Subject: Side-load gasket for our 1/4 inch face seal joints

We build gas panels for chip-making tools. Our fitters lose time on the 1/4 inch metal face seal joints: a loose gasket drops out while the nut is started, and the welded tubes can't be pulled far apart. We need a single-use metal gasket that goes in from the side and stays put by itself, whichever way the joint points.

It must enter with the beads no more than 1 mm apart, by a gloved finger's push of 10 N at most. The nut must then run over it freely.

The fittings are fixed:
- Both sealing beads: stainless steel, 7.85 mm circle, 0.4 mm proud, line bore 4.6 mm.
- Every joint has at least one gland with a round head, 11.4 mm across (+0.05/-0.1). A 12.65 mm collar begins 4.8 mm behind the bead's tip. The other half may be a body with a 12.2 mm nose.
- Thread: 9/16-18 UNF, core from 12.75 mm. We tighten 1/8 turn past finger-tight.

The lines carry dry chlorine, dry hydrogen chloride, nitrogen at up to 350 bar, or vacuum down to 1e-9 mbar, and are baked at 315 °C. Helium leakage may be 1e-10 std cm³/s at most. The gasket must not narrow the line. The glands stay in service through many gaskets, so their beads must not be marked. Gaskets must arrive clean enough to fit straight from the bag.

We expect to use 300,000 a year. This is a mid-priced consumable: cost matters, but a leak costs us far more.

Our maker is a general precision metalware firm with presses, a toolroom, turning, milling, wire forming and laser cutting. It buys in strip, bar, heat treatment, plating, polishing and vacuum cleaning from the usual suppliers.

The designer's answer:

**What the joint asks for**

Two jobs pull against each other. The seal needs soft, smooth, flat metal that a steel bead can sink into. The holding needs a spring. Around them the room is tight:

- Between the beads: 1 mm.
- Between the largest head (11.45 mm) and the thread's core (12.75 mm): 0.65 mm a side.
- Along the head: 4.8 mm from the bead's tip to the collar.

An eighth of a turn on a 1.411 mm pitch is 0.18 mm of travel, so each bead sinks about 0.09 mm. The head's face, 0.4 mm behind its bead, then stops about 0.31 mm from the sealing face.

**Getting in from the side and staying there**

1. *A washer with its own side clip.* A plain washer in a cup retainer is the obvious alternative, but a cup goes on endwise. With a skirt as deep as this clip's 2.1 mm band, plus a 0.7 mm washer, the beads would have to part by 2.8 mm. A C-shaped clip open at one side lets only the washer pass between the beads.

2. *One piece.* A separate hard spring welded to a soft washer would give each job its own metal. It also adds a second part, a joining step and a crevice that can hold acid or particles. I make both from one strip and vary the temper instead.

3. *Clip on the gland's 11.4 mm head, never on the 12.2 mm nose.* A 0.4 mm band on the nose would measure 13.0 mm and foul the 12.75 mm core. Every joint has a gland, so the gasket goes on that side.

**Soft where it seals, hard where it springs**

4. *Nickel 200.* It bears dry chlorine and hydrogen chloride, and annealed to 120 HV at most it yields before the stainless beads do. Annealed stainless is about as hard as the beads and would mark them. Copper is soft enough, but bears dry chlorine and hydrogen chloride only at much lower temperatures.

5. *Washer 0.7 mm, band 0.4 mm.* One thickness throughout loses either way. At 0.7 mm, the fitted band would be 11.4 + 1.4 = 12.8 mm, too big for the thread. At 0.4 mm, the two beads would leave only 0.22 mm of washer between them; 0.7 mm leaves 0.52 mm. So the band and its web are coined from 0.7 to 0.4 mm. That 43% reduction also hardens them to 200 HV or more, which the arms need.

**The washer**

6. *Bore 6.1 mm.* This stands 0.75 mm a side clear of the 4.6 mm line. After the 0.1 mm edge rounds, the face is flat for 0.77 mm inside the bead circle.

7. *Rim 11.4 mm, the same as the head.* The clip centres the washer, so the rim needn't reach the nut.

8. *A slope beside the web.* The web turns up 90° into the band with a 0.4 mm inside radius. Bent straight from the sealing face, that radius would end 0.4 mm above it and could foul the head, whose face closes to 0.31 mm. So the face stays flat for 0.6 mm past the bead circle, then falls at 20°. The radius now ends less than 0.3 mm above the face.

**The arms**

9. *Two arms on one 3.8 mm web.* Wedge slits separate them from the washer, 0.6 mm wide at the open end and narrowing to a rounded end of 0.1 mm radius. The arms can spread without bending the sealing faces.

10. *A wrap of about 205°.* The band follows the head for 73° each side of the web's middle, which centres the washer. It then tightens to a 4.8 mm radius, so the tips close behind the head's widest place. They stand 10.9 mm apart once their inner edges are eased, and each presses in by 0.13 mm on a nominal head. The washer's edge leads the tips by over 4 mm, so it is already between the beads when the arms meet the head.

11. *Spring force.* Each arm is 0.4 × 2.1 mm and about 8.64 mm long from slit end to tip. As a straight cantilever, 3EI/L³ with E = 205 GPa gives 10.7 N/mm.
   - Fitted: 0.13 mm gives 1.4 N an arm. The widest clip on the smallest head keeps about 0.05 mm and 0.5 N, against a weight of 0.006 N.
   - Going on: each arm opens 0.25 mm, or 0.30 mm at the tightest tolerances.

12. *Spring stress.* 3Etδ/(2L²) gives about 410 MPa going on, and 495 MPa at the tightest. Annealed nickel yields near 150 MPa, so soft arms would take a set and lose grip. I estimate the coined metal's yield at 550 MPa, still to be proved.

**Making 300,000 a year without touching the sealing faces**

Turning from bar would leave tool marks on the faces and one temper throughout. Press tools suit the volume, and the strip's rolled faces become the sealing faces.

- *Stock:* bright-annealed nickel strip, 0.7 mm +0/-0.02.
- *Blank:* the finished rim with a rough crossbar for the arms.
- *Coin:* the crossbar and slope are thinned while flat, so the metal can spread freely.
- *Trim:* crossbar, slits and bore are cut after coining, so the spread metal goes to scrap. The finished crossbar is about 21 mm long.
- *Form:* the web is turned up and the arms are wrapped round a mandrel. Both arms are equal, and the toe runs the band's full width, so the gasket strips off endwise.
- *Finish:* electropolish to Ra 0.25 µm, then clean for vacuum. The shape has no laps that hold acid.
- *Two prohibitions:* no anneal after coining, which would soften the arms; and no tumbling, because hard tips would dent soft faces. Formed gaskets are racked singly.

Strip is bought in; nothing else goes into the gasket. Each is bagged alone.

**Fitting it**

1. Run the nut back and part the beads by up to 1 mm. Check that both are clean.
2. Hold the gasket by its band and push it sideways onto the gland's head, open side first.
3. Push until the middle of the band meets the head. Friction can exceed the arms' own pull, so they won't draw it home.
4. Run the nut over the band, finger-tight.
5. Turn 1/8 further and test with helium.

**Check against the brief**

- *Enters a 1 mm gap:* met; the washer is 0.7 mm.
- *Push of 10 N at most:* met by calculation. At the tightest fit the arms press 3.2 N each and meet the head at 19°. Even with friction of 0.5, the push is 2 × 3.2 × tan(19° + 27°), about 6.6 N.
- *Stays put in any position:* not shown yet. The arms keep 0.5 N each or more only if they take no set going on, and 495 MPa against an estimated 550 MPa, without the notch at the slit ends, doesn't settle that.
- *Nut runs over it:* met; about 12.4 mm over the bowed arms at the tightest fit, against 12.75 mm.
- *Clears the collar:* met; with the bead sunk, the band reaches 2.8 mm behind its tip, against 4.8 mm.
- *Doesn't narrow the line:* met; 6.1 mm against 4.6 mm.
- *350 bar:* met for the washer. Counting only the full-thickness metal out to 4.52 mm radius, hoop stress is 35 MPa × 2.67 = 93 MPa, against about 150 MPa.
- *Gases and 315 °C:* met, with nothing to spare on the bake: the handbook limit for nickel 200 is 315 °C. It bears both dry gases to about 500 °C.
- *Vacuum, helium leakage, sealing at 350 bar and after a bake, cleanliness, unmarked beads:* to be tested.
- *Cost:* not costed; tools, finishing and single packing must be priced before the design is released.

Weak spots:

- The margin on arm stress is thin, and a spot at each slit's end may yield. Band hardness, slit ends and tip gap must be proved at tool try-out. This stays open: the coined metal's yield must be measured and the peak stress at the slit ends worked out before release. If the arms would take a set, the band must be made thinner.
- Nothing stops the nut at the right squeeze; the fitter's angle sets it.
- The gasket won't clip on a 12.2 mm nose.
- It must be kept from carbon monoxide, which forms a carbonyl with nickel.

design.py (build123d, millimetres) builds the pieces and their assembly, and ends with product, the parts list, where each made piece names the folder of its shop programs. Its other words: order: each copy with the way it comes from, and how far; show: about six seconds of the product at work; stands: false if it is held, hung or bolted down; mounted: what a wall, door or bench holds; part_of: the larger machine; limbs: a latch, tab or flap that bends as part of its piece; yearly: how many are made in a year; spec: the ratings, loads, sizes and flows of such a product.

FILE: design.py
from math import asin, cos, degrees, radians

from build123d import *


HEAD_D = 11.4  # face seal 1/4 gland head, +0.05/-0.1; also the washer's rim and the band's inside
BEAD_D = 7.85  # both faces seal on this bead circle of a 1/4 face seal
BORE_D = 6.1
WASHER_T = 0.7  # annealed, 120 HV at most; faces Ra 0.25
BAND_T = 0.4  # band and web are coined hard, 200 HV at least; fitted, they pass the 12.75 core of the 9/16-18 nut
BAND_W = 2.1
TIP_GAP = 10.9  # +-0.05; each tip presses on the head by 0.13, and by 0.05 at the least
TOE_R = 4.8  # the tips close behind the head's widest place
TIP_R = 0.4
SLIT = 0.6
TAPER_Y = 3.3  # where a slit begins to narrow
ROOT_R = 0.1  # its closed end
ROOT_ARC = 140
WEB_W = 3.8
LAND = 0.6  # so far past the bead circle the face stays flat beside the web
SLOPE = 20  # degrees at which it then falls to the coined web
BEND_R = 0.4  # inside the web; sunk by the slope, it ends below the head's face
BLEND = 41  # degrees from the web at which the rim leaves its circle
EDGE_R = 0.1
SPREAD = 2.6  # degrees that each arm of the tightest clip opens to pass the largest head

RIM_R = HEAD_D / 2
OUTER_R = RIM_R + BAND_T
BAND_Z = WASHER_T + SLIT
LENGTH = BAND_Z + BAND_W
SLOPE_X = BEAD_D / 2 + LAND
SEAT_ARC = degrees(asin(TIP_GAP / HEAD_D))  # so much of each arm lies on the head and centres the washer
TOE_ARC = 180 - 2 * SEAT_ARC + 1  # the last degree is rounded off
STANDING = (Align.CENTER, Align.CENTER, Align.MIN)


def make_envelope():
    """The outside of washer and web: the rim runs on into the web, and the bend's radius round the back edge."""
    with BuildPart() as envelope:
        Cylinder(OUTER_R, LENGTH, rotation=(0, 0, 180), align=STANDING)
        fillet(envelope.edges().sort_by(Axis.Z)[0], BEND_R + BAND_T)
        with BuildSketch():
            Circle(RIM_R)
            left, right = (Vector(RIM_R, 0).rotate(Axis.Z, angle) for angle in (-BLEND, BLEND))
            Polygon((0, 0), left, (RIM_R / cos(radians(BLEND)), 0), right, align=None)
        extrude(amount=LENGTH, mode=Mode.INTERSECT)
    return envelope.part


def make_hollow():
    """The room inside the web: the coined slope down from the sealing face, then the bend."""
    with BuildPart() as hollow:
        Cylinder(RIM_R, 2 * HEAD_D, rotation=(0, 0, 180))
        split(bisect_by=Plane((SLOPE_X, 0, WASHER_T)).rotated((0, SLOPE, 0)))
        fillet(hollow.edges().filter_by(GeomType.ELLIPSE), BEND_R)
    return hollow.part


def make_washer():
    with BuildPart() as washer:
        # web: a wall with the bend's inside radius at its foot
        with BuildSketch(Plane.XZ.rotated((0, 0, -BLEND))):
            with Locations((RIM_R - BEND_R, WASHER_T)):
                Rectangle(BEND_R + BAND_T, SLIT + EDGE_R, align=Align.MIN)
            with Locations((0, WASHER_T)):
                RectangleRounded(RIM_R, LENGTH, BEND_R, align=Align.MIN, mode=Mode.SUBTRACT)
        revolve(axis=Axis.Z, revolution_arc=2 * BLEND)

        # two slits, which free the arms and taper toward the web
        with BuildSketch(Plane.YZ):
            with BuildLine():
                root = CenterArc((WEB_W / 2 + ROOT_R, BAND_Z - ROOT_R), ROOT_R, 90, ROOT_ARC)
                taper = TangentArc((TAPER_Y, WASHER_T), root @ 1, tangent=(-1, 0))
                Polyline(taper @ 0, (OUTER_R, WASHER_T), (OUTER_R, LENGTH), root @ 0 + (0, BAND_W), root @ 0)
            make_face()
            mirror(about=Plane.YZ)
        extrude(amount=HEAD_D, mode=Mode.SUBTRACT)

        # sealing ring
        with BuildSketch():
            Circle(HEAD_D)
        extrude(amount=WASHER_T)
        add(make_envelope(), mode=Mode.INTERSECT)
        add(make_hollow(), mode=Mode.SUBTRACT)
        Hole(BORE_D / 2)
        fillet(washer.edges(Select.LAST).filter_by(GeomType.CIRCLE), EDGE_R)
    return washer.part


def arm_line(out):
    """One arm, from the middle of the web to its tip, so far out from its inside."""
    with BuildLine(mode=Mode.PRIVATE) as arm:
        seat = CenterArc((0, 0), RIM_R + out, 0, SEAT_ARC)
        JernArc(seat @ 1, seat % 1, TOE_R + out, TOE_ARC)
    return arm.wire()


def make_band():
    """The C-shaped clip: two spring arms, whose eased tips lead onto the head."""
    inside, outside = arm_line(0), arm_line(BAND_T)
    with BuildPart() as band:
        with BuildSketch(Plane.XY.offset(BAND_Z)):
            with BuildLine():
                add([inside, outside])
                Line(inside @ 1, outside @ 1)
                mirror(about=Plane.XZ)
            make_face()
        extrude(amount=BAND_W)
        fillet(band.edges().group_by(SortBy.LENGTH)[0], TIP_R)
        fillet(band.edges().group_by(Axis.Z)[-1].filter_by(GeomType.CIRCLE), EDGE_R)
    return band.part


def make_gasket():
    with BuildPart() as gasket:
        add(make_washer())
        add(make_band())
    return gasket.part


if __name__ == "__main__":
    assembly = Compound(children=[
        Location((0, 0, RIM_R), (0, 90, 180)) * make_gasket(),  # Gasket-1
    ])

product = {
    "name": "Nickel side-load gasket for a 1/4 inch face seal fitting",
    "yearly": 300000,
    "pieces": {"Gasket": {"folder": "gasket", "material": "nickel alloy 200", "finish": "nickel"}},
    "limbs": [
        {"name": name, "of": "Gasket-1",
         "box": [[-HEAD_D, y0, BAND_Z - ROOT_R], [HEAD_D, y1, LENGTH + SLIT]],
         "at": [BAND_Z, side * WEB_W / 2, HEAD_D], "axis": [side, 0, 0], "range": [0, SPREAD]}
        for name, side, y0, y1 in (("front arm", -1, WEB_W / 2 + 2 * ROOT_R, HEAD_D),
                                   ("rear arm", 1, -HEAD_D, -WEB_W / 2 - 2 * ROOT_R))],
    "order": [{"put": ["Gasket-1"]}],
    "show": 2 * [{"move": {"front arm": SPREAD, "rear arm": SPREAD}, "seconds": 2.2},
                 {"move": {"front arm": 0, "rear arm": 0}, "seconds": 0.8}],
    "stands": False,
    # it clips on the 11.4 gland head in a male or a female nut (not on a 12.2 nose), then the beads clamp it
    "mounted": ["Gasket-1"],
    "part_of": "1/4 inch face seal fitting of a gas line",
    "spec": {
        "mates": [["Gasket-1", "face seal 1/4 gasket", [0, 0, RIM_R], [-1, 0, 0]],
                  ["Gasket-1", "face seal 1/4 gasket", [WASHER_T, 0, RIM_R], [1, 0, 0]],
                  ["Gasket-1", "clip on gland head 11.4", [BAND_Z, 0, RIM_R], [1, 0, 0]]],
        "flows": [{"of": "nitrogen", "bar": 350, "bore": 4.6,
                   "in": [EDGE_R, 0, RIM_R], "out": [WASHER_T - EDGE_R, 0, RIM_R]}],
        "vacuum": ["Gasket-1"], "wetted": ["Gasket-1"], "meets": ["N2", "Cl2", "HCl"],  # dry gases only
        "mbar": 1e-9, "bar": 350, "bake_c": 315, "range_c": [-28, 315],
        "size": [LENGTH, 2 * OUTER_R, HEAD_D + BAND_T], "grams": 0.62,
    },
}
